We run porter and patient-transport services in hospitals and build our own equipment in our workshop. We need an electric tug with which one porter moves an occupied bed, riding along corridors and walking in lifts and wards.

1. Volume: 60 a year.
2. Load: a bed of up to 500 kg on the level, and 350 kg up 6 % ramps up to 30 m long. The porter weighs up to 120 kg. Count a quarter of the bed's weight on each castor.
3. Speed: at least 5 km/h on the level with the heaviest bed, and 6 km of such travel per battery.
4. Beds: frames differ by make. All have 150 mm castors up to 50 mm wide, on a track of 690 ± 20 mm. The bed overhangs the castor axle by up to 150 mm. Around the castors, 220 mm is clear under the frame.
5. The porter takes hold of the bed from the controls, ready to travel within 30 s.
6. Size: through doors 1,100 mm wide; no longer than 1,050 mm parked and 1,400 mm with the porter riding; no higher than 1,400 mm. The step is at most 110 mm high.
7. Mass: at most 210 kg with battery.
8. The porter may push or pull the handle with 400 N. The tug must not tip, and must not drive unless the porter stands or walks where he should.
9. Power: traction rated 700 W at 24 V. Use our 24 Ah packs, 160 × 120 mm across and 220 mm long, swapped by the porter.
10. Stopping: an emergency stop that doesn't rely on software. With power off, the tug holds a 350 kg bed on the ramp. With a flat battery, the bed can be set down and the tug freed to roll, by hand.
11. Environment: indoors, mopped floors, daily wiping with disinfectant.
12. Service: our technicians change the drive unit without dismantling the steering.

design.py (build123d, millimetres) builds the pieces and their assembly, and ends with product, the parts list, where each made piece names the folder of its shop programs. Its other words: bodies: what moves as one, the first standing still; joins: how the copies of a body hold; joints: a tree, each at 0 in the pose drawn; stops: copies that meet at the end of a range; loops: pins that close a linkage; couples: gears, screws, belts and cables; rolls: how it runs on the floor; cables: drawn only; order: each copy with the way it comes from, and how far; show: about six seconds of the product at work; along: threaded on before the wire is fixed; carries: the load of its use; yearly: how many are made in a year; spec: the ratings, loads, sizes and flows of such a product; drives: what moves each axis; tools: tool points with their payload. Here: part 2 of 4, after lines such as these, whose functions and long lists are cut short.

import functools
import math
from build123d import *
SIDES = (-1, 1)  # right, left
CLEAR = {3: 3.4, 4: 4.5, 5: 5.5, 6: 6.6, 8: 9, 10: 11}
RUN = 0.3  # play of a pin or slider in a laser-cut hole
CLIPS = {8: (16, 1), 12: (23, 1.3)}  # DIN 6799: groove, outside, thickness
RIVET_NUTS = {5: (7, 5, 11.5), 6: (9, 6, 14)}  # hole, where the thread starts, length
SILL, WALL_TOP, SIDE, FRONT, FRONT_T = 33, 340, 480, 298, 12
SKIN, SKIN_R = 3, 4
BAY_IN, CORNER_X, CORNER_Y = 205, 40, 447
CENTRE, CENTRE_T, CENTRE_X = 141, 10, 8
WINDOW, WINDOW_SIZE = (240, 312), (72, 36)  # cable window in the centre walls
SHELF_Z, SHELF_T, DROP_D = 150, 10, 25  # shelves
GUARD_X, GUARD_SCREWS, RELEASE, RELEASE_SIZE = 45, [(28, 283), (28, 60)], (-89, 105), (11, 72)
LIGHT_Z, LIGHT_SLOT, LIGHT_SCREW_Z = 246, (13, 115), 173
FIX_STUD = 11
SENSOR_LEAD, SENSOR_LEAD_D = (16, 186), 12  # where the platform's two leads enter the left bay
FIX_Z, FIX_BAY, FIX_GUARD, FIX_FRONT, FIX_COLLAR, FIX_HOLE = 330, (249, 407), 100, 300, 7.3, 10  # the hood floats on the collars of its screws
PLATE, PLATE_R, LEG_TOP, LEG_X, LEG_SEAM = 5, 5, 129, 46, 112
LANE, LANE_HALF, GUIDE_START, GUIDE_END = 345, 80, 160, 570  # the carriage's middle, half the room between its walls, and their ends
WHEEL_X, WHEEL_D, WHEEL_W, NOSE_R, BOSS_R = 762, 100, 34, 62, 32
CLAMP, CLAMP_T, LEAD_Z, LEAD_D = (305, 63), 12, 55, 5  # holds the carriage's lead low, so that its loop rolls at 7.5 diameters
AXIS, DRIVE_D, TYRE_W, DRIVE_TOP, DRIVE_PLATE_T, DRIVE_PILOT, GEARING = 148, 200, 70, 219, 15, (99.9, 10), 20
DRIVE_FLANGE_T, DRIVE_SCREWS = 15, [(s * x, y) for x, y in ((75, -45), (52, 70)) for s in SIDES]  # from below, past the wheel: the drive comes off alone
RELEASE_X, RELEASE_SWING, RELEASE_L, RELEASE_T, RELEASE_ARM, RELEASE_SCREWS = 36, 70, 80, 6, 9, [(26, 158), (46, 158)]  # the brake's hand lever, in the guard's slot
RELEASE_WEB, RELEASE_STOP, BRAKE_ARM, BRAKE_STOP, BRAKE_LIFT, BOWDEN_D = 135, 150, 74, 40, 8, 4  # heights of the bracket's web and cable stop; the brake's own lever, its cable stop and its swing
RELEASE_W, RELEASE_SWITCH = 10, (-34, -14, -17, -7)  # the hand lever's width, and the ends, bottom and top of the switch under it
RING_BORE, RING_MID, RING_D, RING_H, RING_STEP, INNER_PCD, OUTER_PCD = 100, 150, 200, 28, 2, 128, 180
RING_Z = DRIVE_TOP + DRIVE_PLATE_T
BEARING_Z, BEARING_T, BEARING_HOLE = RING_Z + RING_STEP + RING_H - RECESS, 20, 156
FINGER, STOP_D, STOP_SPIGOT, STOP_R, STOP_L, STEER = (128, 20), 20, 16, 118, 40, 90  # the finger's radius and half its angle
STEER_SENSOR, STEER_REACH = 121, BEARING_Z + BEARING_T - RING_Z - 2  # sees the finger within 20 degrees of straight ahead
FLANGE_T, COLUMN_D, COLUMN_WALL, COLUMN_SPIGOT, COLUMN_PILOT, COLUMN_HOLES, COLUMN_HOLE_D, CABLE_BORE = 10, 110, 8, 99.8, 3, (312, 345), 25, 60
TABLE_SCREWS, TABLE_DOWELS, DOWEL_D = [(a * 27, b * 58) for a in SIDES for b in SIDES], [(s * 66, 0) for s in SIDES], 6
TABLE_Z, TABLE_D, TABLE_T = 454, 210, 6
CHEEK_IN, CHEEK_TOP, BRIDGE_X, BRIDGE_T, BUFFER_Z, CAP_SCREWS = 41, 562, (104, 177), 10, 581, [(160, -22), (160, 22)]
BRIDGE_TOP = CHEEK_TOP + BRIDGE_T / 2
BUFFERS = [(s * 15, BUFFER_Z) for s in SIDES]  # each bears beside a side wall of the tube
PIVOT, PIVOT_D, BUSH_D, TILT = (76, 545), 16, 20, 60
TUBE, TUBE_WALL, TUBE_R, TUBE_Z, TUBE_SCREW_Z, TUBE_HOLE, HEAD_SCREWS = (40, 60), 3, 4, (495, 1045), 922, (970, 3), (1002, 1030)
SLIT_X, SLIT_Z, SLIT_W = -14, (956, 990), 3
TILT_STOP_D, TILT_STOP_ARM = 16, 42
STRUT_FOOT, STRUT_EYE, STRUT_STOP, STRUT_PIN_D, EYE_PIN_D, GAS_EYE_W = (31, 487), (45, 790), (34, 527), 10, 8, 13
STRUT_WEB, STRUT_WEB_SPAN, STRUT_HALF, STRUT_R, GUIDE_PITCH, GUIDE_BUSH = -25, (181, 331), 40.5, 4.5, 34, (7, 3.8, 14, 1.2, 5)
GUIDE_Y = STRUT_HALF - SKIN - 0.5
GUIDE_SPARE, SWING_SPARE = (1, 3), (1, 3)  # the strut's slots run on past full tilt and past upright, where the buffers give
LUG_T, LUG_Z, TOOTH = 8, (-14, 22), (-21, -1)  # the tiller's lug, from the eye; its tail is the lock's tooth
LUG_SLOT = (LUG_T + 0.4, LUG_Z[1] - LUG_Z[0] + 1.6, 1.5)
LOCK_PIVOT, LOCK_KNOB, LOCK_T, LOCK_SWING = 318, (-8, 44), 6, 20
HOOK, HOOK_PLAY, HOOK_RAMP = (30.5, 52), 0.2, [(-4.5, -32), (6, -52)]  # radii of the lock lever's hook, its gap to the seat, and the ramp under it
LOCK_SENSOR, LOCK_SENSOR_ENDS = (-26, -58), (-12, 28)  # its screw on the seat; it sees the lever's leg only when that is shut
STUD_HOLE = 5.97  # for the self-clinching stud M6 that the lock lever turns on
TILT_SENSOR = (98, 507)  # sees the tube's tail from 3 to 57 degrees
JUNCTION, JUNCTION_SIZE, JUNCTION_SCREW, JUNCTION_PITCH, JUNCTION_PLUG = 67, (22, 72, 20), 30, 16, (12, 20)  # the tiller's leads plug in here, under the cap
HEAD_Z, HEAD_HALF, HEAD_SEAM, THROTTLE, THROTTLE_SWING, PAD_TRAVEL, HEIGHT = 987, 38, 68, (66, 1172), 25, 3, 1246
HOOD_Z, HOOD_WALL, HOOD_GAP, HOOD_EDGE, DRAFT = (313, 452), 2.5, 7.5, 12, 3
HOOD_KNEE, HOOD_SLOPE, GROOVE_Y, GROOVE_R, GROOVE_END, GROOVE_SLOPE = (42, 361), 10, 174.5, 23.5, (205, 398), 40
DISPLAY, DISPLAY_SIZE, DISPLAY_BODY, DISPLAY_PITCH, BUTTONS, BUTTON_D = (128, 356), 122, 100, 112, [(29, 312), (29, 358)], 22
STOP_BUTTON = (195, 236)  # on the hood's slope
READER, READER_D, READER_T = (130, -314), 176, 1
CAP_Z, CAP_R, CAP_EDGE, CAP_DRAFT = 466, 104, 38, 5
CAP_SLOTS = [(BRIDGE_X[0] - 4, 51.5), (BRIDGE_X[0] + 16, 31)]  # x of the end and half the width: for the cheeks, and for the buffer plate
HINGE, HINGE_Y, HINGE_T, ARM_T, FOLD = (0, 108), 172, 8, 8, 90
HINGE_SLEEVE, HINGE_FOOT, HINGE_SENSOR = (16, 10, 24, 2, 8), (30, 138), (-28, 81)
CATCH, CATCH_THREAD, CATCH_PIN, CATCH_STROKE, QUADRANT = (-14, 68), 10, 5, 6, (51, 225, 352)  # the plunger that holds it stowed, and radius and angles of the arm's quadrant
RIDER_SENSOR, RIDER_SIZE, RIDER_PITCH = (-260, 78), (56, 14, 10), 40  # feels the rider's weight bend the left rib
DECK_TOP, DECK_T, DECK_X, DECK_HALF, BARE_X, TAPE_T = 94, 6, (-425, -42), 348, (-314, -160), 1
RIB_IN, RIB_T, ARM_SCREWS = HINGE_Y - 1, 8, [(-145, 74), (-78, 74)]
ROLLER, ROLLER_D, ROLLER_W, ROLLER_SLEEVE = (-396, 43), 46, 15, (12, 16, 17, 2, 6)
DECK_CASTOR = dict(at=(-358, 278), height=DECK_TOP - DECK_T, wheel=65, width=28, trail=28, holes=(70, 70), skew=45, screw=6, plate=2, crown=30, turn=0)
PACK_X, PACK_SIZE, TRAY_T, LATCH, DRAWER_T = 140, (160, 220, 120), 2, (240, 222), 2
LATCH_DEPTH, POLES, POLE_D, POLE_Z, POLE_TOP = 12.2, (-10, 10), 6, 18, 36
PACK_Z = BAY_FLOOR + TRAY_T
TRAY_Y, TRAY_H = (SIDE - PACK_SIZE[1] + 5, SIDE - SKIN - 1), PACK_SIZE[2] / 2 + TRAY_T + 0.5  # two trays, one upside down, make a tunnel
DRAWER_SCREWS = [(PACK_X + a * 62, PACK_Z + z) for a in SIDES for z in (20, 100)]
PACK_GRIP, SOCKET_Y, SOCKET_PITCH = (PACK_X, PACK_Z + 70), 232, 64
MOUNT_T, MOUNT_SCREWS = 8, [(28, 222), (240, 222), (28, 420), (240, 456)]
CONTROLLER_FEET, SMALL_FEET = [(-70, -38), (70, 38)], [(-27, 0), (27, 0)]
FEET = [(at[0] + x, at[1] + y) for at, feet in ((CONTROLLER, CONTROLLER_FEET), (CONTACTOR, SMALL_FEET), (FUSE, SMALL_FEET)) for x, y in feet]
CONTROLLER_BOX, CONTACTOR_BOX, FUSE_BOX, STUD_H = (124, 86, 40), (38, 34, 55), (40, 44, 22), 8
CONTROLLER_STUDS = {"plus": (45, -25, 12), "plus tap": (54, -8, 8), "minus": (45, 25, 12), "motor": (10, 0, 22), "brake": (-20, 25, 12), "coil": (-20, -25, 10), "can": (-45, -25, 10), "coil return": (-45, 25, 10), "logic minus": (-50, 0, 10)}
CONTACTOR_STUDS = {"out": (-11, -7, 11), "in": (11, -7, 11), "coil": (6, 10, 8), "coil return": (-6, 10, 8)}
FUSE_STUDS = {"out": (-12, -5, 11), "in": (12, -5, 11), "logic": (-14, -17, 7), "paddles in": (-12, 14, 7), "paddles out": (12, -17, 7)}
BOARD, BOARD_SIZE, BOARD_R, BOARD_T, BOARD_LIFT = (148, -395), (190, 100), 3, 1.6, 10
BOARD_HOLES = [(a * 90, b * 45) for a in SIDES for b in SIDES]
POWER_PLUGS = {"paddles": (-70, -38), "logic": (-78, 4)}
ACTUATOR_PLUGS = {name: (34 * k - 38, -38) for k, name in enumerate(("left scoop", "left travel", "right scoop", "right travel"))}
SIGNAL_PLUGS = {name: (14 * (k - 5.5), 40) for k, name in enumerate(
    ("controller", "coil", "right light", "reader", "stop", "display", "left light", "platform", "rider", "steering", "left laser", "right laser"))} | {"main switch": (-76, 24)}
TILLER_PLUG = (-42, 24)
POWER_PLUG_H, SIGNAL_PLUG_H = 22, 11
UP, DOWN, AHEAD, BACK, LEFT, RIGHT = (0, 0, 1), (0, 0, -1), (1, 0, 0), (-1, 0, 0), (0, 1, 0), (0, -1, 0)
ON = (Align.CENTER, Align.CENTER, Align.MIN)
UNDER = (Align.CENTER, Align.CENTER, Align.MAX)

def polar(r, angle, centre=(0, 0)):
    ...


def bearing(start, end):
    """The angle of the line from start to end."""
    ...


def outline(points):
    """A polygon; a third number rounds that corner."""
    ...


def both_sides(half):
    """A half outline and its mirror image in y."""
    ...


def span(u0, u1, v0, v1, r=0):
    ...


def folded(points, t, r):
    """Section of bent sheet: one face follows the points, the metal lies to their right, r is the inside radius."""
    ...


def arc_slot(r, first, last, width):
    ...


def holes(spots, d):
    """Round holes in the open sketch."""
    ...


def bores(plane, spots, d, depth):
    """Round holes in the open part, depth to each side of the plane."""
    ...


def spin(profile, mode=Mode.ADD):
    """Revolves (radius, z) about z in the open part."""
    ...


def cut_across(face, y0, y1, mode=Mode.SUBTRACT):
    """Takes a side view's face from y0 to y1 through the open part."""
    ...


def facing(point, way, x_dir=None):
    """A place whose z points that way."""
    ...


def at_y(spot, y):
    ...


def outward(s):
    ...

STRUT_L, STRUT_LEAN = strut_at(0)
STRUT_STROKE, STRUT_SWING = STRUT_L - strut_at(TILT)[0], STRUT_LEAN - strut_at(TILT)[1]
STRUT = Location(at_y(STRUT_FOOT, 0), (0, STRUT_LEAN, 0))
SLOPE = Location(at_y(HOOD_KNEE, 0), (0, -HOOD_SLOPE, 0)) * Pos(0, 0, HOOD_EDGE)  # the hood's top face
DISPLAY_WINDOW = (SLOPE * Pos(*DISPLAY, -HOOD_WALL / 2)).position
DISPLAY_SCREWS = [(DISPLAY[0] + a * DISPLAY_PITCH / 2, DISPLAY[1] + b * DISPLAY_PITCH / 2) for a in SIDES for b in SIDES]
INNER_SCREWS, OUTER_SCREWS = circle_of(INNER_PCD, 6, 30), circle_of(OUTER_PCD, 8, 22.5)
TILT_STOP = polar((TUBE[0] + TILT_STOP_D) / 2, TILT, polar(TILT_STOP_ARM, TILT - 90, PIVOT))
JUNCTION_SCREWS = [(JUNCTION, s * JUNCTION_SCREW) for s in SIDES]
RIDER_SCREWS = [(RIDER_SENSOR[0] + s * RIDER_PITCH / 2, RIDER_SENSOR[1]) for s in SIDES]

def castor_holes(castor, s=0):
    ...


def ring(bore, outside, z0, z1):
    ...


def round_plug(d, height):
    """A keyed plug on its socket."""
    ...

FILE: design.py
def make_release_bracket():
    """From the lever's pivot; its foot lies on the right centre wall."""
    wall, cheek, web = CENTRE_T - CENTRE - RELEASE[0], -RELEASE_T / 2 - 0.2, RELEASE_WEB - RELEASE[1]
    screws = [(x - RELEASE_X, z - RELEASE[1]) for x, z in RELEASE_SCREWS]
    with BuildPart() as part:
        cut_across(span(-18, 18, web, screws[0][1] + 8, 3), wall, wall + 4, Mode.ADD)
        cut_across(span(-13, 13, web, web + 4), wall, 5, Mode.ADD)
        cut_across(outline([(-13, web), (-13, -13, 12), (13, -13, 12), (13, web)]), cheek - 4, cheek, Mode.ADD)
        cut_across(Rot(0, 0, RELEASE_SWING / 2) * span(RELEASE_SWITCH[0], 0, RELEASE_SWITCH[2], 0, 1), cheek - 4, cheek, Mode.ADD)
        with Locations(facing((0, cheek, 0), LEFT)):
            Cylinder(4, RELEASE_T + 0.4, align=ON)
        with Locations(facing((0, -cheek, 0), LEFT)):
            Cylinder(7, 2, align=ON)
        with Locations((RELEASE_ARM, 0, web)):
            Cylinder(4, RELEASE_STOP - RELEASE_WEB, align=ON)
        bores(Plane.XY.offset(RELEASE_STOP - RELEASE[1]), [(RELEASE_ARM, 0)], BOWDEN_D + 0.2, RELEASE_STOP - RELEASE_WEB)
        bores(Plane.XZ.offset(-wall), screws, CLEAR[5], 4)
    return part.part


def make_release_lever():
    """Along -x from its pivot."""
    with BuildPart() as part:
        with BuildSketch(Plane.XZ):
            Circle(RELEASE_ARM + 3)
            add(span(-RELEASE_L, 0, -RELEASE_W / 2, RELEASE_W / 2, 4.5))
            holes([(0, 0)], 8.1)
        extrude(amount=RELEASE_T / 2, both=True)
    return part.part


def make_release_switch():
    """On the bracket's cheek, under the lever: only the braked lever closes it."""
    (start, end, _, top), half = RELEASE_SWITCH, RELEASE_T / 2 + 0.2
    with BuildPart() as part:
        cut_across(span(*RELEASE_SWITCH, 1), -half, half, Mode.ADD)
        with Locations(((start + end) / 2, 0, top)):
            Cylinder(1.5, -top - RELEASE_W / 2, align=ON)
    return part.part


def make_encoder():
    with BuildPart() as part:
        spin([(5.2, 106), (26, 106), (26, 122, 3), (0, 122), (0, 117), (5.2, 117)])
    return part.part


# Steering column

def make_drive_plate():
    with BuildPart() as part:
        with BuildSketch():
            add(outline([(0, 0), polar(2 * FINGER[0], -FINGER[1]), polar(2 * FINGER[0], FINGER[1])]))
            Circle(FINGER[0], mode=Mode.INTERSECT)
            Circle(RING_D / 2)
            fillet([v for v in vertices() if v.X > 0 and abs(v.Y) > 1], 4)
            holes([(0, 0)], RING_BORE + 0.1)  # takes the drive's pilot from below and the column's spigot from above
            holes(INNER_SCREWS, 8)
            holes(DRIVE_SCREWS, 10)
        extrude(amount=DRIVE_PLATE_T)
    return part.part


def make_inner_ring():
    with BuildPart() as part:
        spin([(RING_BORE / 2, 0), (RING_MID / 2 - 1, 0), (RING_MID / 2 - 1, 10), (RING_MID / 2 + 4, 15), (RING_MID / 2 - 1, 20), (RING_MID / 2 - 1, RING_H), (RING_BORE / 2, RING_H)])
        bores(Plane.XY, INNER_SCREWS, CLEAR[8], RING_H)
    return part.part


def make_outer_ring():
    top = RING_STEP + RING_H
    with BuildPart() as part:
        spin([(RING_MID / 2, RING_STEP), (RING_D / 2, RING_STEP), (RING_D / 2, top), (RING_MID / 2, top), (RING_MID / 2, 19.1), (RING_MID / 2 + 4.1, 15), (RING_MID / 2, 10.9)])
        bores(Plane.XY, OUTER_SCREWS, 8, top)
    return part.part


COLUMN_Z, COLUMN_SHOULDER = RING_Z - COLUMN_PILOT, RING_Z + RING_H + FLANGE_T


def make_column():
    """Its turned spigot centres foot, slewing ring and drive plate."""
    r, spigot, bore, top = COLUMN_D / 2, COLUMN_SPIGOT / 2, COLUMN_D / 2 - COLUMN_WALL, TABLE_Z - FLANGE_T
    with BuildPart() as part:
        spin([(bore, COLUMN_Z), (spigot - 1, COLUMN_Z), (spigot, COLUMN_Z + 1), (spigot, COLUMN_SHOULDER), (r, COLUMN_SHOULDER), (r, top), (bore, top)])
        bores(Plane.YZ.offset(-r), [(0, z) for z in COLUMN_HOLES], COLUMN_HOLE_D, 2 * COLUMN_WALL)
    return part.part


def make_column_foot():
    with BuildPart() as part:
        with BuildSketch():
            Circle(RING_MID / 2 - 2)
            holes([(0, 0)], RING_BORE + 0.1)
            holes(INNER_SCREWS, CLEAR[8])
        extrude(amount=FLANGE_T)
    return part.part


def make_column_top():
    with BuildPart() as part:
        with BuildSketch():
            Circle(BEARING_HOLE / 2 - 2)  # passes up through the bearing plate
            holes([(0, 0)], CABLE_BORE)
            with PolarLocations(INNER_PCD / 2 + 10, len(INNER_SCREWS), bearing((0, 0), INNER_SCREWS[0])):
                SlotCenterToCenter(20, 14, mode=Mode.SUBTRACT)  # notches for the ring's screws and their driver
            holes(TABLE_SCREWS, 8)
            holes(TABLE_DOWELS, DOWEL_D - 0.03)
        extrude(amount=FLANGE_T)
    return part.part


# Turntable and tiller

def make_turntable():
    with BuildPart() as part:
        with BuildSketch():
            Circle(TABLE_D / 2)
            holes([(0, 0)], CABLE_BORE)
            holes(TABLE_SCREWS, CLEAR[8])
            holes(TABLE_DOWELS, DOWEL_D + 0.1)
            holes(JUNCTION_SCREWS, 4)
        extrude(amount=TABLE_T)
    return part.part


def make_cheek():
    foot = TABLE_Z + TABLE_T
    with BuildPart() as part:
        with BuildSketch(Plane.XZ):
            add(outline([(62, foot), (205, foot), (205, CHEEK_TOP, 28), (20, CHEEK_TOP, 6), (22, 510, 60), (18, 476, 10), (62, 472, 3)]))
            holes([PIVOT], PIVOT_D)
            holes([STRUT_FOOT], STRUT_PIN_D + 0.1)
            holes([STRUT_STOP], 5)
            holes([TILT_SENSOR], 8)
            holes([TILT_STOP], TILT_STOP_D + 0.2)
        extrude(amount=PLATE / 2, both=True)
    return part.part


def make_tilt_stop():
    with BuildPart() as part:
        Cylinder(TILT_STOP_D / 2, 2 * (CHEEK_IN + PLATE - 2))
    return part.part


def make_bridge():
    with BuildPart() as part:
        with BuildSketch():
            add(span(BRIDGE_X[0] + BRIDGE_T, BRIDGE_X[1], -CHEEK_IN, CHEEK_IN))
            holes(CAP_SCREWS, 5)
        extrude(amount=BRIDGE_T)
    return part.part


def make_buffer_plate():
    low, top, half = BRIDGE_TOP - BRIDGE_T, BUFFER_Z + 13, 28
    with BuildPart() as part:
        with BuildSketch(Plane.YZ):
            add(outline([(-half, low), (half, low), (half, top, 6), (-half, top, 6)]))
            holes(BUFFERS, 8)
        extrude(amount=BRIDGE_T)
    return part.part


def make_tiller_tube():
    with BuildPart() as part:
        with BuildSketch(Plane.XY.offset(TUBE_Z[0])):
            RectangleRounded(*TUBE, TUBE_R)
            RectangleRounded(TUBE[0] - 2 * TUBE_WALL, TUBE[1] - 2 * TUBE_WALL, TUBE_R - TUBE_WALL, mode=Mode.SUBTRACT)
        extrude(amount=TUBE_Z[1] - TUBE_Z[0])
        bores(Plane.XZ, [(0, PIVOT[1])], BUSH_D, TUBE[1])
        for z, d in ((TUBE_SCREW_Z, 5), TUBE_HOLE):
            bores(Plane.XZ, [(0, z)], d, TUBE[1])
        with BuildSketch(Plane.XZ):
            with Locations((SLIT_X, sum(SLIT_Z) / 2)):
                SlotCenterToCenter(SLIT_Z[1] - SLIT_Z[0], SLIT_W, rotation=90)
        extrude(amount=TUBE[1], both=True, mode=Mode.SUBTRACT)
        with BuildSketch(Plane.YZ):  # the lug goes through both walls
            with Locations((0, STRUT_EYE[1] + sum(LUG_Z) / 2)):
                RectangleRounded(*LUG_SLOT)
        extrude(amount=TUBE[0], both=True, mode=Mode.SUBTRACT)
        bores(Plane.YZ.offset(TUBE[0] / 2), [(0, z) for z in HEAD_SCREWS], RIVET_NUTS[6][0], TUBE_WALL)
    return part.part


def make_tiller_bush():  # set in the tube with retaining compound
    flange, bore, seat = CHEEK_IN - TUBE[1] / 2 - 0.5, (PIVOT_D + 0.02) / 2, (BUSH_D - 0.05) / 2
    with BuildPart() as part:
        spin([(bore, -5.5), (bore + 0.5, -6), (seat - 0.4, -6), (seat, -5), (seat, 0), (13, 0), (13, flange - 0.5), (12.5, flange), (bore + 0.5, flange), (bore, flange - 0.5)])
    return part.part


def make_tiller_lug():
    (low, high), (tip, top) = LUG_Z, TOOTH
    near, far = (PIVOT[0] + s * TUBE[0] / 2 - STRUT_EYE[0] for s in SIDES)
    with BuildPart() as part:
        with BuildSketch(Plane.XZ):
            add(outline([(tip, low), (far, low), (far, high), (near, high), (near, high + 4), (near - 5, high + 4, 2), (-5, top + 9, 6), (tip, top, 1)]))
            holes([(0, 0)], EYE_PIN_D + 0.1)
        extrude(amount=LUG_T / 2, both=True)
    return part.part


def make_strut():
    """The white channel; z runs from its foot pin to the gas spring's upper eye."""
    web, (low, high), half = STRUT_WEB, STRUT_WEB_SPAN, STRUT_HALF
    stop = (Vector(STRUT_STOP) - Vector(STRUT_FOOT)).rotate(Axis.Z, STRUT_LEAN)
    angle, edge = math.degrees(math.atan2(stop.Y, stop.X)), web + SKIN + STRUT_R + 2
    with BuildPart() as part:
        with BuildSketch(Plane.XY.offset(-12)):
            add(folded([(50, -half), (web, -half), (web, half), (50, half)], SKIN, STRUT_R))
        extrude(amount=high + 12)
        cut_across(outline([(web, low), (web, high), (12, high, 10), (30, 247, 40), (23, 52, 6), (48, 26, 10), (12, -12, 10), (-12, -12, 10), (-13, 18, 10), (-17, 32, 10), (-17, 70, 30), (edge, low - 20, 30), (edge, low)]), -half, half, Mode.INTERSECT)
        cut_across(arc_slot(stop.length, angle - STRUT_SWING - SWING_SPARE[0], angle + SWING_SPARE[1], GUIDE_BUSH[0] + 1.2), -half, half)
        with BuildSketch(Plane.XZ):
            with Locations((0, STRUT_L + (GUIDE_SPARE[1] - GUIDE_SPARE[0] - STRUT_STROKE) / 2)):
                SlotCenterToCenter(STRUT_STROKE + GUIDE_PITCH + sum(GUIDE_SPARE), GUIDE_BUSH[0] + 0.4, rotation=90)
        extrude(amount=half, both=True, mode=Mode.SUBTRACT)
        bores(Plane.XZ, [(0, 0)], STRUT_PIN_D + RUN, half)
        bores(Plane.YZ.offset(web), [(0, LOCK_PIVOT)], STUD_HOLE, SKIN)
    return part.part


def make_guide_plate():
    with BuildPart() as part:
        with BuildSketch(Plane.XZ):
            RectangleRounded(18, GUIDE_PITCH + 16, 5)
            holes([(0, s * GUIDE_PITCH / 2) for s in SIDES], 5)
            holes([(0, 0)], EYE_PIN_D + 0.1)
        extrude(amount=PLATE / 2, both=True)
    return part.part


def make_lock_lever():
    """Upright, its hook lies under the tiller's tooth and on the seat; swung over, it lets the tooth go down.
    Shut with the tiller down, it is pushed open by the tooth, which comes up against the ramp under the hook."""
    half, (x, y), hub = LUG_T / 2, LOCK_KNOB, 10.5
    with BuildPart() as part:
        with BuildSketch():
            add(outline([(x - 11, y + 14, 9), (x - 11, 0, 20), (-31, -28, 6), (-31, -60), (15, -60), (15, -12, 10), (26, 2, 10), (26, 30, 14), (x + 11, 30, 3), (x + 11, y + 14, 9)]))
            add(arc_slot(HOOK[1] + 10, -150, -50, 20), mode=Mode.SUBTRACT)
            with BuildSketch(mode=Mode.PRIVATE) as window:
                Circle(HOOK[0])
                Circle(hub, mode=Mode.SUBTRACT)
                add(span(-50, half, -50, 0), mode=Mode.INTERSECT)
                with Locations(Rot(0, 0, -LOCK_SWING)):
                    add(span(-half, 50, -50, 0), mode=Mode.INTERSECT)
            add(window.sketch, mode=Mode.SUBTRACT)
            with Locations(Rot(0, 0, -LOCK_SWING)):
                add(span(-half, half + 1, -70, -hub - 2), mode=Mode.SUBTRACT)
            tip, heel = HOOK_RAMP
            add(outline([tip, heel, (heel[0], -60), (-18, -60), (-10, -29), (tip[0], -29)]), mode=Mode.SUBTRACT)
            holes([(0, 0)], 6.8)  # loose on its stud, so that the hook settles on the seat
            holes([LOCK_KNOB], 6)
        extrude(amount=LOCK_T)
    return part.part


def make_lock_seat():
    """It carries the lever's hook and leg on both sides of the slot that the tooth runs in."""
    floor = LOCK_PIVOT - STRUT_L - LUG_Z[0] + STRUT_STROKE + 4
    with BuildPart() as part:
        with BuildSketch():
            add(outline(both_sides([(-20, 31), (-72, 31, 10), (-floor - 14, 16, 6)])).rotate(Axis.Z, 90))
            Circle(HOOK[1] + HOOK_PLAY, mode=Mode.SUBTRACT)
            add(span(-LUG_T / 2 - 1, LUG_T / 2 + 1, -floor, 0, 2), mode=Mode.SUBTRACT)
            holes([LOCK_SENSOR], 3)
        extrude(amount=LOCK_T)
    return part.part


def make_strut_pin():
    r, end = STRUT_PIN_D / 2, CHEEK_IN + PLATE  # bright bar h9
    with BuildPart() as part:
        spin([(0, 0), (r, 0), (r, end - 0.5), (r - 0.5, end), (3, end), (3, end - 10), (2.5, end - 10), (2.5, end - 14), (0, end - 15.5)])
        mirror(about=Plane.XY)
    return part.part


def make_eye_pin():  # set in one guide plate with retaining compound
    with BuildPart() as part:
        Cylinder(EYE_PIN_D / 2, 2 * GUIDE_Y)  # bright bar h9
        chamfer(part.edges().filter_by(GeomType.CIRCLE), 0.5)
    return part.part


def make_gas_cylinder():
    """Along z from the strut's foot; it ends in a fork DIN 71752 G8 x 16."""
    top = STRUT_L - 32
    with BuildPart() as part:
        spin([(4.05, 131), (9, 131, 2), (9, top, 2), (0, top), (0, top - 8), (7.5, top - 8), (7.5, 150), (4.05, 150)])
        cut_across(outline([(-8, top), (8, top), (8, STRUT_L + 10, 7), (-8, STRUT_L + 10, 7)]), -8, 8, Mode.ADD)
        cut_across(span(-9, 9, STRUT_L - 16, STRUT_L + 11), -(LUG_T + 0.2) / 2, (LUG_T + 0.2) / 2)
        bores(Plane.XZ, [(0, STRUT_L)], EYE_PIN_D + 0.05, 9)
    return part.part


def make_gas_rod():
    with BuildPart() as part:
        spin([(0, 7), (6.5, 7), (6.5, 20), (4, 22), (4, 155), (7.4, 155), (7.4, 165), (0, 165)])
        with BuildSketch(Plane.XZ):
            Circle(9.5)
        extrude(amount=GAS_EYE_W / 2, both=True)
        bores(Plane.XZ, [(0, 0)], STRUT_PIN_D + 0.05, 7)
    return part.part


def make_lock_knob():
    with BuildPart() as part:
        spin([(0, -LOCK_T), (3, -LOCK_T), (3, 0), (7.5, 0), (6.5, 9, 2), (12.5, 11, 2), (12.5, 20, 3), (0, 20)])
    return part.part


def make_buffer():
    with BuildPart() as part:
        top = BRIDGE_X[0] - PIVOT[0] - TUBE[0] / 2
        spin([(0, -BRIDGE_T), (4, -BRIDGE_T), (4, 0), (12.5, 0), (12, top, 1.5), (0, top)])
    return part.part


# Tiller head: a bought unit, drawn in its place on the upright tiller

HEAD_SIDE = [(50, HEAD_Z), (109, HEAD_Z), (115, 1110, 200), (102, 1226), (62, 1231, 60), (24, 1210), (22, 1160, 100)]
# The wings' sections: y, bottom, top, and x of the rear face at the bottom and at the top
WING = [(30, 1010, 1156, 56, 31), (42, 1011, 1134, 55, 37), (60, 1014, 1116, 52, 38), (82, 1022, 1103, 47, 37), (100, 1043, 1095, 40, 36), (109, 1060, 1089, 39, 38), (113, 1069, 1085, 43, 43)]
WING_FRONT, WING_SWEEP, ROCKER = 117, 0.3, (80, 1068)
GRIP_PATH = [(66, 64.5, 1172), (63, 94, 1169), (53, 142, 1160), (43, 177, 1144), (39, 190, 1112), (41, 180, 1073), (47, 150, 1042), (57, 100, 1023), (67, 34, 1019)]
GRIP_SECTIONS = {0: 31, 0.2: 31, 0.4: 33, 0.6: 35, 0.8: 39, 1: 39}  # share of the way, and diameter


@functools.cache
def head_body():
    with BuildPart() as part:
        cut_across(outline(HEAD_SIDE), -HEAD_HALF, HEAD_HALF, Mode.ADD)
        fillet([e for e in part.edges() if abs(abs(e.center().Y) - HEAD_HALF) < 0.01 and HEAD_Z + 1 < e.center().Z < 1205], 5)
        with BuildPart(mode=Mode.PRIVATE) as wing:
            for y, low, high, rear_low, rear_high in WING:
                front = WING_FRONT - WING_SWEEP * y
                with BuildSketch(Plane.XZ.offset(-y)):
                    add(outline([(rear_low, low, 7), (front, low, 7), (front, high, 7), (rear_high, high, 7)]))
            loft()
        add(wing.part)
        add(wing.part.mirror(Plane.XZ))
    return part.part


@functools.cache
def head_shell():
    with BuildPart() as part:
        add(head_body())
        cut_across(outline([(53, 1050), (106, 1050), (109, 1110), (97, 1220), (63, 1224), (34, 1207), (34, 1160)]), 5 - HEAD_HALF, HEAD_HALF - 5)
        with Locations((PIVOT[0], 0, HEAD_Z)):
            Box(TUBE[0] + 0.4, TUBE[1] + 0.4, TUBE_Z[1] - HEAD_Z, align=ON, mode=Mode.SUBTRACT)  # socket for tube 60 x 40
            Box(TUBE[0] - 8, TUBE[1] - 8, 70, align=ON, mode=Mode.SUBTRACT)
        bores(Plane.XZ, [THROTTLE], 10.1, HEAD_HALF)
        bores(Plane.XY.offset(1228), [(80, 0)], 16.2, 12)
        bores(Plane.YZ.offset(104), [(0, z) for z in HEAD_SCREWS], CLEAR[6], 9)
        bores(Plane.YZ.offset(PIVOT[0] + TUBE[0] / 2 + 16), [(0, z) for z in HEAD_SCREWS], 12, 10)
        bores(Plane.YZ.offset(22), [(s * 21, 1196) for s in SIDES], 7, 6)
    return part.part


def make_head_back():
    with BuildPart() as part:
        add(head_shell())
        split(bisect_by=Plane.YZ.offset(HEAD_SEAM), keep=Keep.BOTTOM)
    return part.part


def make_head_front():
    with BuildPart() as part:
        add(head_shell())
        split(bisect_by=Plane.YZ.offset(HEAD_SEAM), keep=Keep.TOP)
    return part.part


@functools.cache
def make_left_grip():
    with BuildPart() as part:
        with BuildLine() as path:
            Spline(*GRIP_PATH, tangents=(LEFT, RIGHT))
        for u, d in GRIP_SECTIONS.items():
            with BuildSketch(Plane(path.line @ u, x_dir=(path.line % u).cross(Vector(AHEAD)), z_dir=path.line % u)):
                Circle(d / 2)
        sweep(path=path.line, multisection=True)
        add(head_body(), mode=Mode.SUBTRACT)
    return part.part.solids().sort_by(SortBy.VOLUME)[-1]


def make_right_grip():
    with BuildPart() as part:
        add(make_left_grip())
        mirror(about=Plane.XZ, mode=Mode.REPLACE)
    return part.part


def make_throttle():
    """Both wings on their cross shaft, along z."""
    with BuildPart() as part:
        spin([(0, 0), (5, 0), (5, HEAD_HALF + 0.5), (33, HEAD_HALF + 0.5, 2), (33, 52, 8), (23, 64, 3), (0, 64)])
        for angle, tip in ((45, 96), (150, 80)):
            with BuildSketch(Plane.XZ.rotated((0, 0, angle))):
                add(outline([(20, 42), (38, 42, 4), (46, 65, 10), (46, tip, 6), (30, tip, 5), (26, 65, 6)]))
            extrude(amount=5.5, both=True)
        mirror(about=Plane.XY)
    return part.part


def make_belly_pad():
    with BuildPart() as part:
        with BuildSketch(Plane.XZ):
            add(outline([(21, 1208 + PAD_TRAVEL + 0.4), (61, 1231 + PAD_TRAVEL + 0.4, 60), (103, 1226 + PAD_TRAVEL), (101, 1241, 5), (60, 1249, 70), (21, 1222, 4)]))
        extrude(amount=HEAD_HALF - 1, both=True)
        fillet([e for e in part.edges() if abs(e.center().Y) > HEAD_HALF - 2 and e.center().Z > 1238 and e.geom_type == GeomType.CIRCLE and e.radius > 20], 3.5)
        with Locations((80, 0, 1238)):
            Cylinder(8, 26, align=UNDER)
    return part.part


def make_horn_bar():
    with BuildPart() as part:
        with BuildSketch(Plane.XY.offset(1160)):
            add(span(19, 31, -HEAD_HALF - 1.5, HEAD_HALF + 1.5, 5))
        extrude(amount=25)
        add(head_body(), mode=Mode.SUBTRACT)
    return part.part


def make_horn_button():
    with BuildPart() as part:
        with BuildSketch(Plane.YZ.offset(104)):
            add(span(-28, 28, 1122, 1166, 5))
        extrude(amount=12)
        add(head_body(), mode=Mode.SUBTRACT)
    return part.part


def make_rocker():
    with BuildPart() as part:
        with BuildSketch():
            RectangleRounded(30, 13, 4)
        extrude(amount=4)
    return part.part


def make_head_board():
    """The head's own board with its three microswitches and the throttle sensor."""
    with BuildPart() as part:
        with Locations((90, 0, 1140)):
            Box(1.6, 2 * (HEAD_HALF - 5), 130)
        with Locations((84, 0, 1198), (84, -20, 1110), (84, 20, 1110)):
            Box(10.4, 20, 10)
        with Locations((84, 0, THROTTLE[1])):
            Box(10.4, 22, 22)
        with Locations((84, 0, 1082)):
            Box(10.4, 24, 10)
    return part.part


# Hood and cap

@functools.cache
def hood_form(wall):
    """The hood's outside, or with its wall the room inside; it runs on past the rim and the neck's top."""
    low = HOOD_Z[0] - 20
    inset = HOOD_EDGE - HOOD_GAP - 20 * math.tan(math.radians(DRAFT))
    crest = HOOD_KNEE[1] + (FRONT - 12 - HOOD_KNEE[0]) * math.tan(math.radians(HOOD_SLOPE))
    with BuildPart() as part:
        with BuildSketch(Plane.XY.offset(low)):
            add(outline(both_sides([(FRONT + 10, SIDE - inset), (CORNER_X + 1, SIDE - inset), (inset, CORNER_Y - 1)])))
        extrude(amount=130, taper=DRAFT)
        cut_across(outline([(-30, low - 10), (FRONT - 1.8, low - 10), (FRONT - 12, crest, 32), (*HOOD_KNEE, 60), (-30, 329)]), -500, 500, Mode.INTERSECT)
        extrude(Plane.YZ * outline([(-492, 280), (492, 280), (456, 420), (-456, 420)]), 400, both=True, mode=Mode.INTERSECT)
        offset(amount=HOOD_EDGE - wall)
        for s in SIDES:
            with BuildSketch(Plane(at_y(GROOVE_END, s * GROOVE_Y), x_dir=LEFT, z_dir=at_y(polar(1, GROOVE_SLOPE), 0))):
                flank = math.degrees(math.asin(9 / 200))
                for r, y in ((GROOVE_R, GROOVE_R), (GROOVE_R + 9, GROOVE_R + 200)):
                    with Locations((0, y)):
                        Circle(r + wall)
                (a, b), (c, d) = polar(GROOVE_R + wall, -flank, (0, GROOVE_R)), polar(GROOVE_R + 9 + wall, -flank, (0, GROOVE_R + 200))
                Polygon((a, b), (c, d), (-c, d), (-a, b), align=None)
            extrude(amount=400, both=True, mode=Mode.SUBTRACT)
            fillet(part.edges(Select.NEW), 8 - wall)
        with Locations((AXIS, 0, 340)):
            Cone(113 - wall, 101 - wall, 120, align=ON)
        fillet(part.edges(Select.NEW), 18 + wall)
    return part.part


def make_hood():
    with BuildPart() as part:
        add(hood_form(0))
        add(hood_form(HOOD_WALL), mode=Mode.SUBTRACT)
        with Locations((AXIS, 0, HOOD_Z[0])):
            Box(400, 1100, HOOD_Z[1] - HOOD_Z[0], align=ON, mode=Mode.INTERSECT)
        with BuildSketch(Plane(DISPLAY_WINDOW)):
            RectangleRounded(DISPLAY_BODY + 1, DISPLAY_BODY + 1, 4)
        extrude(amount=15, both=True, mode=Mode.SUBTRACT)
        bores(Plane(SLOPE), BUTTONS + [STOP_BUTTON], BUTTON_D + 0.5, 5)
        bores(Plane(SLOPE), DISPLAY_SCREWS, CLEAR[3], 5)
        bores(Plane.YZ, [(s * y, FIX_Z) for s in SIDES for y in (FIX_GUARD, *FIX_BAY)], FIX_HOLE, 10)
        bores(Plane.YZ.offset(FRONT), [(s * FIX_FRONT, FIX_Z) for s in SIDES], FIX_HOLE, 10)
    return part.part


def make_reader_disc():  # self-adhesive, over the badge reader
    with BuildPart() as part:
        with BuildSketch():
            Circle(READER_D / 2)
        extrude(amount=READER_T)
    return part.part


CAP_TOP = BRIDGE_TOP + HOOD_WALL


def cap_form(wall):
    low, lean = CAP_Z - 20, math.tan(math.radians(CAP_DRAFT))
    with BuildPart() as part:
        spin([(0, low), (CAP_R + 20 * lean - wall, low), (CAP_R - (CAP_TOP - wall - CAP_Z) * lean - wall, CAP_TOP - wall, CAP_EDGE - wall), (0, CAP_TOP - wall)])
    return part.part


def make_cap():
    with BuildPart() as part:
        add(cap_form(0))
        add(cap_form(HOOD_WALL), mode=Mode.SUBTRACT)
        split(bisect_by=Plane.XY.offset(CAP_Z))
        with BuildSketch(Plane.XY.offset(CAP_Z)):
            for end, half in CAP_SLOTS:
                add(span(-CAP_R - 10, end - AXIS, -half, half))
        extrude(amount=CAP_TOP - CAP_Z, mode=Mode.SUBTRACT)
        bores(Plane.XY.offset(CAP_TOP), [(x - AXIS, y) for x, y in CAP_SCREWS], CLEAR[5], 5)
    return part.part


def hood_fastener(head):
    """Its collar seats on the steel at z = 0 and passes through the hood."""
    with BuildPart() as part:
        spin([(0, -FIX_STUD), (2.5, -FIX_STUD), (2.5, 0), (4.5, 0), (4.5, FIX_COLLAR), (10, FIX_COLLAR), (10, FIX_COLLAR + head, 1.5), (0, FIX_COLLAR + head)])
        with BuildSketch(Plane.XY.offset(FIX_COLLAR + head)):
            RegularPolygon(1.5, 6, major_radius=False)
        extrude(amount=-2.5, mode=Mode.SUBTRACT)
    return part.part


def make_hood_screw():
    return hood_fastener(3)

def make_stow_magnet():
    return hood_fastener(HINGE[1] - DECK_TOP - HINGE[0] - FIX_COLLAR)


# Platform

def deck_outline(inset=0):
    (rear, front), half = DECK_X, DECK_HALF
    face = outline(both_sides([(rear + 44, 45, 150), (rear, 140, 130), (rear, half, 82), (front, half, 150), (front, HINGE_Y + 4, 8), (front - 62, 132, 45)]))
    return Face(face.outer_wire().offset_2d(-inset)) if inset else face


def make_deck():
    with BuildPart() as part:
        with BuildSketch():
            add(deck_outline())
            holes([p for s in SIDES for p in castor_holes(DECK_CASTOR, s)], 6)
        extrude(amount=DECK_T)
    return part.part


def grip_strip(x0, x1):
    with BuildPart() as part:
        with BuildSketch():
            add(deck_outline(3))
            add(span(x0, x1, -DECK_HALF, DECK_HALF), mode=Mode.INTERSECT)
        extrude(amount=TAPE_T, dir=UP)
    return part.part


def make_rear_grip_strip():
    return grip_strip(DECK_X[0], BARE_X[0])


def make_front_grip_strip():
    return grip_strip(BARE_X[1], DECK_X[1])


def make_rib():
    top, (x, z) = DECK_TOP - DECK_T, ROLLER
    with BuildPart() as part:
        with BuildSketch(Plane.XZ):
            add(outline([(x - 22, top), (x - 16, z - 16, 14), (x + 12, z - 16, 14), (x + 42, 70, 20), (-210, 70, 60), (-170, 60, 60), (-64, 60, 8), (-64, top)]))
            holes([ROLLER], 6)
            holes(ARM_SCREWS, CLEAR[8])
            holes(RIDER_SCREWS, 4)
        extrude(amount=RIB_T / 2, both=True)
    return part.part


def make_arm():
    (x, z), top = HINGE, DECK_TOP - DECK_T - 2
    with BuildPart() as part:
        with BuildSketch(Plane.XZ):
            add(outline([(-158, 62, 6), (-36, 62, 15), (-14, z - 15, 8), (x + 15, z - 15, 14), (x + 15, z + 15, 14), (-26, z + 15, 22), (-46, top, 8), (-158, top, 6)]))
            holes([HINGE], HINGE_SLEEVE[0] + 0.1)
            holes(ARM_SCREWS, 8)
        extrude(amount=ARM_T / 2, both=True)
    return part.part


def make_catch_arm():
    """The right arm: the plunger rides on its quadrant, and drops into the hole when the platform is stowed."""
    r, first, last = QUADRANT
    with BuildPart() as part:
        add(make_arm())
        with BuildSketch(Plane.XZ):
            add(outline([HINGE] + [polar(2 * r, a, HINGE) for a in (first, (first + last) / 2, last)]))
            with Locations(HINGE):
                Circle(r, mode=Mode.INTERSECT)
                Circle(HINGE_SLEEVE[0] / 2 + 2, mode=Mode.SUBTRACT)
            fillet(vertices().sort_by(Axis.X)[-1], 4)
            holes([polar(math.dist(HINGE, CATCH), bearing(HINGE, CATCH) + FOLD, HINGE)], CATCH_PIN + 0.5)
        extrude(amount=ARM_T / 2, both=True)
    return part.part


def make_catch_body():
    """Its hexagon seats on z = 0."""
    bore = CATCH_PIN / 2 + 0.05
    with BuildPart() as part:
        with BuildSketch():
            RegularPolygon(6, 6, major_radius=False)
        extrude(amount=5)
        spin([(0, -HINGE_T), (CATCH_THREAD / 2, -HINGE_T), (CATCH_THREAD / 2, 10), (0, 10)])
        spin([(0, -HINGE_T), (bore, -HINGE_T), (bore, -CATCH_STROKE), (3.6, -CATCH_STROKE), (3.6, 4), (bore, 4), (bore, 10), (0, 10)], Mode.SUBTRACT)
    return part.part


def make_catch_pin():
    r, tip, knob = CATCH_PIN / 2, RIB_IN - HINGE_Y - HINGE_T + 0.05, 10.2 + CATCH_STROKE
    with BuildPart() as part:
        spin([(0, tip), (r - 0.5, tip), (r, tip + 0.5), (r, 0), (3.5, 0), (3.5, 4), (r, 4), (r, knob), (6, knob), (6, knob + 6, 2), (10.5, knob + 9, 1.5), (10.5, knob + 14, 2.5), (0, knob + 14)])
    return part.part


def make_hinge_cheek():
    with BuildPart() as part:
        with BuildSketch(Plane.XZ):
            (rear, front), floor = HINGE_FOOT, SILL + PLATE
            add(outline([(-38, 62, 10), (10, 44, 20), (rear, 44, 2), (rear, floor), (front, floor), (front, 60, 10), (50, 119, 30), (-38, 119, 32)]))
            holes([HINGE, HINGE_SENSOR], 8)
            holes([CATCH], CATCH_THREAD)
        extrude(amount=HINGE_T / 2, both=True)
    return part.part


def make_roller():
    with BuildPart() as part:
        Cylinder(ROLLER_D / 2, ROLLER_W, align=ON)
        chamfer(part.edges().filter_by(GeomType.CIRCLE), 2)
        Hole((ROLLER_SLEEVE[0] + 0.2) / 2)
        chamfer(part.edges(Select.LAST).filter_by(GeomType.CIRCLE), 0.5)
    return part.part


# Bought castors and wheels; a castor's origin is the middle of its plate's top

def castor_plate(c):
    with BuildPart() as part:
        with BuildSketch():
            RectangleRounded(c["holes"][0] + 2.5 * c["screw"], c["holes"][1] + 2.5 * c["screw"], 6, rotation=c["skew"])
            holes(castor_holes(c), CLEAR[c["screw"]])
        extrude(amount=-c["plate"])
        spin([(0, -c["plate"]), (c["crown"] - 3, -c["plate"]), (c["crown"] - 3, -c["plate"] - 4), (6, -c["plate"] - 4), (6, -c["plate"] - 12.1), (10, -c["plate"] - 12.1), (10, -c["plate"] - 15), (0, -c["plate"] - 15)])
    return part.part


def castor_fork(c):
    top, r, axle, half = -c["plate"] - 4.05, c["crown"], (-c["trail"], c["wheel"] / 2 - c["height"]), c["width"] / 2 + 1
    with BuildPart() as part:
        spin([(6.05, top), (r, top, 2), (r, top - 8), (6.05, top - 8)])
        blade = outline([(-0.72 * r, top - 4), (0.8 * r, top - 4), (0.8 * r, top - 24, 10), (axle[0] + 7, axle[1] - 11, 8), (axle[0] - 11, axle[1] - 11, 8), (axle[0] - 9, top - 12, 10)])
        for s in SIDES:
            cut_across(blade, *sorted((s * half, s * (half + 2.5))), Mode.ADD)
        with BuildSketch(Plane.XZ.offset(half + 2.5)):
            with Locations(axle):
                RegularPolygon(6.5, 6, major_radius=False)
        extrude(amount=3)
        mirror(about=Plane.XZ)
        with Locations(facing(at_y(axle, 0), LEFT)):
            Cylinder(4, 2 * half)
    return part.part


def castor_hub(c):
    r, half = c["wheel"] * 0.33, c["width"] / 2
    with BuildPart() as part:
        spin([(4.05, -half - 0.7), (9, -half - 0.7), (10, 3 - half), (r - 3, 3 - half), (r - 2, -half), (r, -half), (r, half), (r - 2, half), (r - 3, half - 3), (10, half - 3), (9, half + 0.7), (4.05, half + 0.7)])
    return part.part


def castor_tyre(c):
    r, half = c["wheel"] / 2, c["width"] / 2
    with BuildPart() as part:
        spin([(c["wheel"] * 0.33, -half), (r, -half, 5), (r, half, 5), (c["wheel"] * 0.33, half)])
    return part.part


def make_leg_wheel():
    half, r, seat = WHEEL_W / 2, WHEEL_D / 2, 27.98 / 2  # seats N7 for 6001
    with BuildPart() as part:
        spin([(seat, -half), (r, -half, 4), (r, half, 4), (seat, half), (seat, half - 8), (12.5, half - 8), (12.5, 8 - half), (seat, 8 - half)])
    return part.part


def make_bearing_inner():  # 6001
    return ring(12, 17.1, 0, 8)


def make_bearing_outer():
    return ring(17.3, 28, 0, 8)


# Battery and electrics

def make_battery_tray():
    half = PACK_SIZE[0] / 2 + 1
    with BuildPart() as part:
        with BuildSketch(Plane.XZ):
            add(folded([(half + TRAY_T, TRAY_H), (half + TRAY_T, 0), (-half - TRAY_T, 0), (-half - TRAY_T, TRAY_H)], TRAY_T, 2.5))
        extrude(amount=TRAY_Y[1] - TRAY_Y[0], dir=LEFT)
    return part.part


def make_battery():
    """From the middle of its front's lower edge; the plug stands at its back."""
    w, l, h = PACK_SIZE
    with BuildPart() as part:
        cut_across(span(-w / 2, w / 2, 0, h, 6), -l, 0, Mode.ADD)
        cut_across(span(-18, 18, 8, 24, 2), -l - 20, -l, Mode.ADD)
        bores(Plane.XZ.offset(l + 20), [(x, POLE_Z - TRAY_T) for x in POLES], POLE_D, 16)
        cut_across(span(-45, 45, PACK_GRIP[1] - PACK_Z - 14, PACK_GRIP[1] - PACK_Z + 24, 8), -22, 0)
        bores(Plane.XZ, [(x - PACK_X, z - PACK_Z) for x, z in DRAWER_SCREWS], 5, 10)
    return part.part


def make_battery_socket():
    mouth = SIDE - PACK_SIZE[1] - SOCKET_Y
    with BuildPart() as part:
        with BuildSketch():
            RectangleRounded(SOCKET_PITCH + 14, 18, 3)
            holes([(s * SOCKET_PITCH / 2, 0) for s in SIDES], CLEAR[5])
        extrude(amount=5)
        cut_across(span(-23, 23, 0, 32), -9, mouth - 0.5, Mode.ADD)
        cut_across(span(-18.1, 18.1, 7.9 + TRAY_T, 24.1 + TRAY_T, 2), mouth - 21, mouth)
        with Locations(*[(x, 0, 0) for x in POLES]):
            add(make_socket_contact(), mode=Mode.SUBTRACT)
    return part.part


@functools.cache
def make_socket_contact():
    with BuildPart() as part:
        cut_across(span(-4, 4, POLE_Z - 4, POLE_TOP), -4, 4, Mode.ADD)
        with Locations(facing((0, 4, POLE_Z), LEFT)):
            Cylinder(POLE_D / 2, 18, align=ON)
    return part.part


def make_drawer_front():
    with BuildPart() as part:
        with BuildSketch(Plane.XZ):
            add(span(PACK_X - PACK_SIZE[0] / 2 - 12, LATCH[0] + 26, PACK_Z - 12, PACK_Z + PACK_SIZE[2] + 12, 6))
            with Locations(PACK_GRIP):
                SlotOverall(84, 26, mode=Mode.SUBTRACT)
            holes(DRAWER_SCREWS, CLEAR[5])
            holes([LATCH], 16.3)
        extrude(amount=DRAWER_T / 2, both=True)
    return part.part


def make_latch_body():
    with BuildPart() as part:
        spin([(4.05, -12), (8, -12), (8, 0), (11, 0), (10, 3), (4.05, 3)])
    return part.part


def make_latch_knob():
    with BuildPart() as part:
        spin([(0, -LATCH_DEPTH), (4, -LATCH_DEPTH), (4, 3.05), (7, 3.05), (7, 4.5), (0, 4.5)])
        cut_across(span(-3, 3, 4, 9), -7, 7, Mode.ADD)
        with BuildSketch(Plane.XY.offset(-LATCH_DEPTH)):
            Rectangle(5.6, 5.6)
        extrude(amount=-2.8)
        bores(Plane.XY.offset(-LATCH_DEPTH - 2.8), [(0, 0)], 3, 8)
    return part.part


def make_latch_cam():
    wall, seat = -DRAWER_T - SKIN - 0.5, -LATCH_DEPTH
    with BuildPart() as part:
        cut_across(outline([(-7, seat - 3), (19, seat - 3), (19, wall - 3), (30, wall - 3), (30, wall), (16, wall), (16, seat), (-7, seat)]), -6, 6, Mode.ADD)
        with Locations((0, 0, seat)):
            Box(5.6, 5.6, 2.8, align=UNDER, mode=Mode.SUBTRACT)
        bores(Plane.XY.offset(seat), [(0, 0)], CLEAR[3], 3)
    return part.part


def panel_nut(d, af):
    with BuildPart() as part:
        with BuildSketch():
            RegularPolygon(af / 2, 6, major_radius=False)
            holes([(0, 0)], d)
        extrude(amount=-3)
    return part.part


def make_mounting_plate():
    with BuildPart() as part:
        with BuildSketch():
            add(outline([(18, -213, 5), (18, -428, 10), (56, -465, 10), (249, -465, 5), (249, -213, 5)]))
            holes([(x, -y) for x, y in MOUNT_SCREWS], CLEAR[5])
            holes(FEET, 5)
            holes([(BOARD[0] + x, BOARD[1] + y) for x, y in BOARD_HOLES], 3)
        extrude(amount=MOUNT_T)
    return part.part


def appliance(foot, feet, body, studs):
    """A bought box on a foot plate, with its terminals on top."""
    with BuildPart() as part:
        with BuildSketch():
            RectangleRounded(*foot, 4)
            holes(feet, CLEAR[5])
        extrude(amount=5)
        with BuildSketch(Plane.XY.offset(5)):
            RectangleRounded(*body[:2], 5)
        extrude(amount=body[2] - 5)
        for x, y, d in studs.values():
            with Locations((x, y, body[2])):
                Cylinder(d / 2, STUD_H, align=ON)
    return part.part


def make_controller():
    return appliance((156, 91), CONTROLLER_FEET, CONTROLLER_BOX, CONTROLLER_STUDS)


def make_contactor():
    return appliance((68, 36), SMALL_FEET, CONTACTOR_BOX, CONTACTOR_STUDS)


def make_fuse_holder():
    return appliance((68, 46), SMALL_FEET, FUSE_BOX, FUSE_STUDS)


def make_logic_board():
    with BuildPart() as part:
        with BuildSketch():
            RectangleRounded(*BOARD_SIZE, BOARD_R)
            holes(BOARD_HOLES, 3.2)
        extrude(amount=BOARD_T)
    return part.part


def make_board_spacer():
    with BuildPart() as part:
        with BuildSketch():
            RegularPolygon(2.75, 6, major_radius=False)
        extrude(amount=BOARD_LIFT)
        Cylinder(1.5, 5, align=UNDER)
        bores(Plane.XY.offset(BOARD_LIFT), [(0, 0)], 3, 7)
    return part.part


def plug(w, d, socket, top):
    """A keyed plug in its socket."""
    with BuildPart() as part:
        Box(w, d, socket, align=ON)
        Box(w - 2, d - 1.5, top, align=ON)
        with Locations((0, d / 2, 2)):
            Box(3, 1.6, top - 4, align=ON)
    return part.part


def make_power_plug():
    return plug(12, 8.6, 12, POWER_PLUG_H)


def make_actuator_plug():
    return plug(27.4, 8.6, 12, POWER_PLUG_H)


def make_signal_plug():
    return plug(12.4, 5.8, 7, SIGNAL_PLUG_H)


def make_tiller_plug():
    return plug(22.4, 5.8, 7, SIGNAL_PLUG_H)


def make_junction_box():
    """Three plugs look back, the fourth up."""
    with BuildPart() as part:
        with BuildSketch():
            RectangleRounded(*JUNCTION_SIZE[:2], 4)
            holes([(0, y) for _, y in JUNCTION_SCREWS], CLEAR[4])
        extrude(amount=JUNCTION_SIZE[2])
        with Locations(*[facing((-JUNCTION_SIZE[0] / 2, k * JUNCTION_PITCH, JUNCTION_SIZE[2] / 2), BACK) for k in (-1, 0, 1)], Pos(0, JUNCTION_PITCH, JUNCTION_SIZE[2])):
            add(round_plug(*JUNCTION_PLUG))
    return part.part


def cable_bush(d, bore, grip):
    """Its flange seats on z = 0, and its barb snaps in behind the grip."""
    r, end = d / 2 - 0.05, -grip - 2.5
    with BuildPart() as part:
        spin([(bore / 2, end), (r - 0.5, end), (r + 0.55, -grip - 0.2), (r, -grip - 0.2), (r, 0), (r + 1.5, 0), (r + 1.5, 1.5, 0.7), (bore / 2, 1.5, 0.7)])
    return part.part


def make_shelf_bush():
    return cable_bush(DROP_D, 22, SHELF_T)


def make_column_bush():
    return cable_bush(COLUMN_HOLE_D, 22, COLUMN_WALL + 2)


def make_sensor_bush():
    return cable_bush(SENSOR_LEAD_D, 9, SKIN)


def frame_bush(w, h, r, grip, barb):
    """A liner for a rectangular opening; its flange seats on z = 0."""
    with BuildPart() as part:
        for grow, z0, z1 in ((1.5, 0, 1.5), (0, -grip, 0)) + ((barb, -grip - 1.5, -grip),) * bool(barb):
            with BuildSketch(Plane.XY.offset(z0)):
                RectangleRounded(w + 2 * grow, h + 2 * grow, r + grow)
            extrude(amount=z1 - z0)
        with BuildSketch():
            RectangleRounded(w - 3, h - 3, r)
        extrude(amount=grip + 2, both=True, mode=Mode.SUBTRACT)
    return part.part


def make_window_bush():
    return frame_bush(WINDOW_SIZE[0] - 0.1, WINDOW_SIZE[1] - 0.1, 5, CENTRE_T + 0.2, 0.55)


def make_tube_liner():
    return frame_bush(TUBE[0] - 2 * TUBE_WALL, TUBE[1] - 2 * TUBE_WALL, 1.5, 15, 0)


def make_cable_clamp():
    """It stands on z = 0, the lead along x."""
    lead = LEAD_Z - CLAMP[1]
    with BuildPart() as part:
        with BuildSketch():
            add(span(-5, 5, lead - 5, 5, 2))
            holes([(0, 0)], CLEAR[4])
        extrude(amount=CLAMP_T)
        bores(Plane.YZ, [(lead, CLAMP_T / 2)], LEAD_D + 0.1, 6)
    return part.part


def make_light_bar():
    """z looks out through the slot, y runs up."""
    with BuildPart() as part:
        with BuildSketch(Plane.XY.offset(-SKIN)):
            add(span(-10, 10, LIGHT_SCREW_Z - 9, LIGHT_Z + LIGHT_SLOT[1] / 2 + 8, 3))
            holes([(0, LIGHT_SCREW_Z)], 6)
        extrude(amount=-12)
        with BuildSketch(Plane.XY.offset(-SKIN)):
            with Locations((0, LIGHT_Z)):
                SlotOverall(LIGHT_SLOT[1] - 0.6, LIGHT_SLOT[0] - 0.6, rotation=90)
        extrude(amount=SKIN)
    return part.part


def barrel(d, thread, af, tail):
    """A threaded sensor or laser: it looks along -z, its hexagon seats on z = 0."""
    with BuildPart() as part:
        with Locations((0, 0, -thread)):
            Cylinder(d / 2, thread + tail, align=ON)
        with BuildSketch():
            RegularPolygon(af / 2, 6, major_radius=False)
        extrude(amount=4)
    return part.part


def make_laser():
    return barrel(12, FRONT_T, 17, 30)


def make_tilt_sensor():
    return barrel(8, CHEEK_IN + PLATE - TUBE[1] / 2 - 2, 12, 8)


def make_platform_sensor():
    return barrel(8, HINGE_T - 0.5, 12, 6)


def make_steering_sensor():
    return barrel(8, STEER_REACH, 12, 8)


def make_lock_sensor():
    """From its screw; its head reaches over the lock lever."""
    tail, head = LOCK_SENSOR_ENDS
    with BuildPart() as part:
        with BuildSketch():
            add(span(-5, 5, tail, head, 1.5))
            holes([(0, 0)], CLEAR[3])
        extrude(amount=6)
        with Locations((0, head, 0)):
            Box(12, 2 * (head - 7), 1.5, align=ON, mode=Mode.SUBTRACT)
    return part.part


def make_rider_sensor():
    with BuildPart() as part:
        with BuildSketch():
            RectangleRounded(*RIDER_SIZE[:2], 3)
            holes([(s * RIDER_PITCH / 2, 0) for s in SIDES], CLEAR[4])
        extrude(amount=RIDER_SIZE[2])
    return part.part


def make_display():
    with BuildPart() as part:
        with BuildSketch():
            RectangleRounded(DISPLAY_SIZE, DISPLAY_SIZE, 5)
        extrude(amount=6)
        chamfer(part.edges().group_by(Axis.Z)[-1], 1)
        with BuildSketch():
            RectangleRounded(DISPLAY_BODY, DISPLAY_BODY, 5)
        extrude(amount=-22)
        with Locations((12, 0, 6)):
            Box(78, 104, 1, align=UNDER, mode=Mode.SUBTRACT)
        bores(Plane.XY, [(x - DISPLAY[0], y - DISPLAY[1]) for x, y in DISPLAY_SCREWS], 3, 4.5)
    return part.part


def make_display_glass():
    with BuildPart() as part:
        with Locations((12, 0, 6)):
            Box(78, 104, 1, align=UNDER)
    return part.part


def make_button():
    with BuildPart() as part:
        spin([(0, -22), (BUTTON_D / 2, -22), (BUTTON_D / 2, 0), (14, 0), (14, 7, 1.5), (10, 7), (10, 6), (9.5, 6), (9.5, 8, 0.8), (0, 8)])
    return part.part


def make_stop_button():
    with BuildPart() as part:
        spin([(0, -34), (BUTTON_D / 2, -34), (BUTTON_D / 2, 0), (14.5, 0), (14.5, 9), (10, 10), (10, 18), (20, 19, 2), (20, 29, 6), (0, 31)])
    return part.part


def make_badge_reader():
    with BuildPart() as part:
        with BuildSketch():
            RectangleRounded(80, 56, 6)
        extrude(amount=-14)
    return part.part


# Standard parts

def screw(d, length, head, key, socket):
    with BuildPart() as part:
        tip = min(0.12 * d, 0.6) if d < 8 else 0.6
        spin([(0, -length), (d / 2 - tip, -length), (d / 2, tip - length)] + head)
        top = head[-1][1]
        with BuildSketch(Plane.XY.offset(top)):
            RegularPolygon(key / 2, 6, major_radius=False)
        extrude(amount=-socket, mode=Mode.SUBTRACT)
    return part.part


def cap_screw(d, length):  # ISO 4762
    r, key = {5: (4.25, 4), 8: (6.5, 6), 10: (8, 8)}[d]
    return screw(d, length, [(d / 2, 0), (r, 0), (r, 0.9 * d), (0.9 * r, d), (0, d)], key, 0.55 * d)


def button_screw(d, length):  # ISO 7380
    r, key = {3: (2.85, 2), 4: (3.8, 2.5), 5: (4.75, 3), 6: (5.25, 4), 8: (7, 5)}[d]
    h = 0.55 * d
    return screw(d, length, [(d / 2, 0), (r, 0), (r, 0.15 * h), (0.9 * r, 0.4 * h), (0.48 * r, h), (0, h)], key, 0.6 * h)


def flat_screw(d, length):  # ISO 10642
    return screw(d, length, [(d / 2, -0.62 * d), (1.12 * d, 0), (0, 0)], {4: 2.5, 5: 3}[d], 0.4 * d)


def hexagon_screw(d, length):  # ISO 4017
    af, height = {6: (10, 4)}[d]
    with BuildPart() as part:
        with BuildSketch():
            RegularPolygon(af / 2, 6, major_radius=False)
        extrude(amount=height)
        spin([(0, 0), (af / 2, 0), (0.58 * af, 0.6), (0.58 * af, height - 0.6), (af / 2, height), (0, height)], Mode.INTERSECT)
        spin([(0, -length), (d / 2 - 0.6, -length), (d / 2, 0.6 - length), (d / 2, 0), (0, 0)])
    return part.part


def e_clip(groove_d):  # DIN 6799
    outside, t = CLIPS[groove_d]
    with BuildPart() as part:
        with BuildSketch():
            Circle(outside / 2)
            holes([(0, 0)], groove_d)
            add(span(0, outside, -0.42 * groove_d, 0.42 * groove_d), mode=Mode.SUBTRACT)
        extrude(amount=t)
    return part.part


def rivet_nut(d):
    """Flush with z = 0."""
    hole, start, length = RIVET_NUTS[d]
    with BuildPart() as part:
        spin([(d / 2 + 0.2, 0), (hole / 2, 0), (hole / 2, 0.4 - length), (hole / 2 - 0.4, -length), (d / 2, -length), (d / 2, -start), (d / 2 + 0.2, -start)])
    return part.part


def make_nut():  # ISO 4032 M8
    with BuildPart() as part:
        with BuildSketch():
            RegularPolygon(6.5, 6, major_radius=False)
        extrude(amount=6.8)
        spin([(4, 0), (6.5, 0), (7.6, 0.85), (7.6, 5.95), (6.5, 6.8), (4, 6.8)], Mode.INTERSECT)
    return part.part


def make_washer():  # ISO 7089 M6
    return ring(6.4, 12, 0, 1.6)


def make_dowel():  # ISO 2338
    with BuildPart() as part:
        Cylinder(DOWEL_D / 2, FLANGE_T + TABLE_T, align=ON)
        chamfer(part.edges().filter_by(GeomType.CIRCLE), 0.6)
    return part.part


def make_lock_stud():
    with BuildPart() as part:
        spin([(0, 0), (3, 0), (3, 17.4), (2.4, 18), (0, 18)])
    return part.part


def make_wave_washer():
    return ring(6.4, 12, 0, 0.5)


def make_lock_nut():
    with BuildPart() as part:
        with BuildSketch():
            RegularPolygon(5, 6, major_radius=False)
        extrude(amount=5.2)
        spin([(0, 5.2), (4.7, 5.2), (4, 7), (0, 7)])
        Hole(3)
    return part.part


# Places of the copies; the right side comes first

DRIVE = Location((AXIS, 0, DRIVE_D / 2), (90, 0, 0))
LEVER = STRUT * facing((STRUT_WEB + SKIN, 0, LOCK_PIVOT), AHEAD)
LATCH_AT = facing(at_y(LATCH, SIDE + DRAWER_T), LEFT)
CATCH_AT = facing(at_y(CATCH, -HINGE_Y - HINGE_T), RIGHT)
RELEASE_AT = Pos(RELEASE_X, *RELEASE)
BRAKED = RELEASE_AT * Rot(0, -RELEASE_SWING / 2, 0)
BOARD_PLUGS = {"Power plug": POWER_PLUGS, "Actuator plug": ACTUATOR_PLUGS, "Signal plug": SIGNAL_PLUGS, "Tiller plug": {"tiller": TILLER_PLUG}}


def flipped(s, point):
    """A flat piece drawn for the left, turned over for the right."""
    return Location(point, (0 if s > 0 else 180, 0, 0))


def each(shape, places):
    return [place * shape for place in places]


def across(spots, y, middle=0, inward=False):
    """Places on both sides of a middle plane, looking out or in."""
    return [facing(at_y(p, middle + s * y), outward(-s if inward else s)) for s in SIDES for p in spots]


def in_lanes(spots, y, inward=False):
    return [place for s in SIDES for place in across(spots, y, s * LANE, inward)]


def castor_at(c, s):
    return Location((c["at"][0], s * c["at"][1], c["height"]), c["turn"])
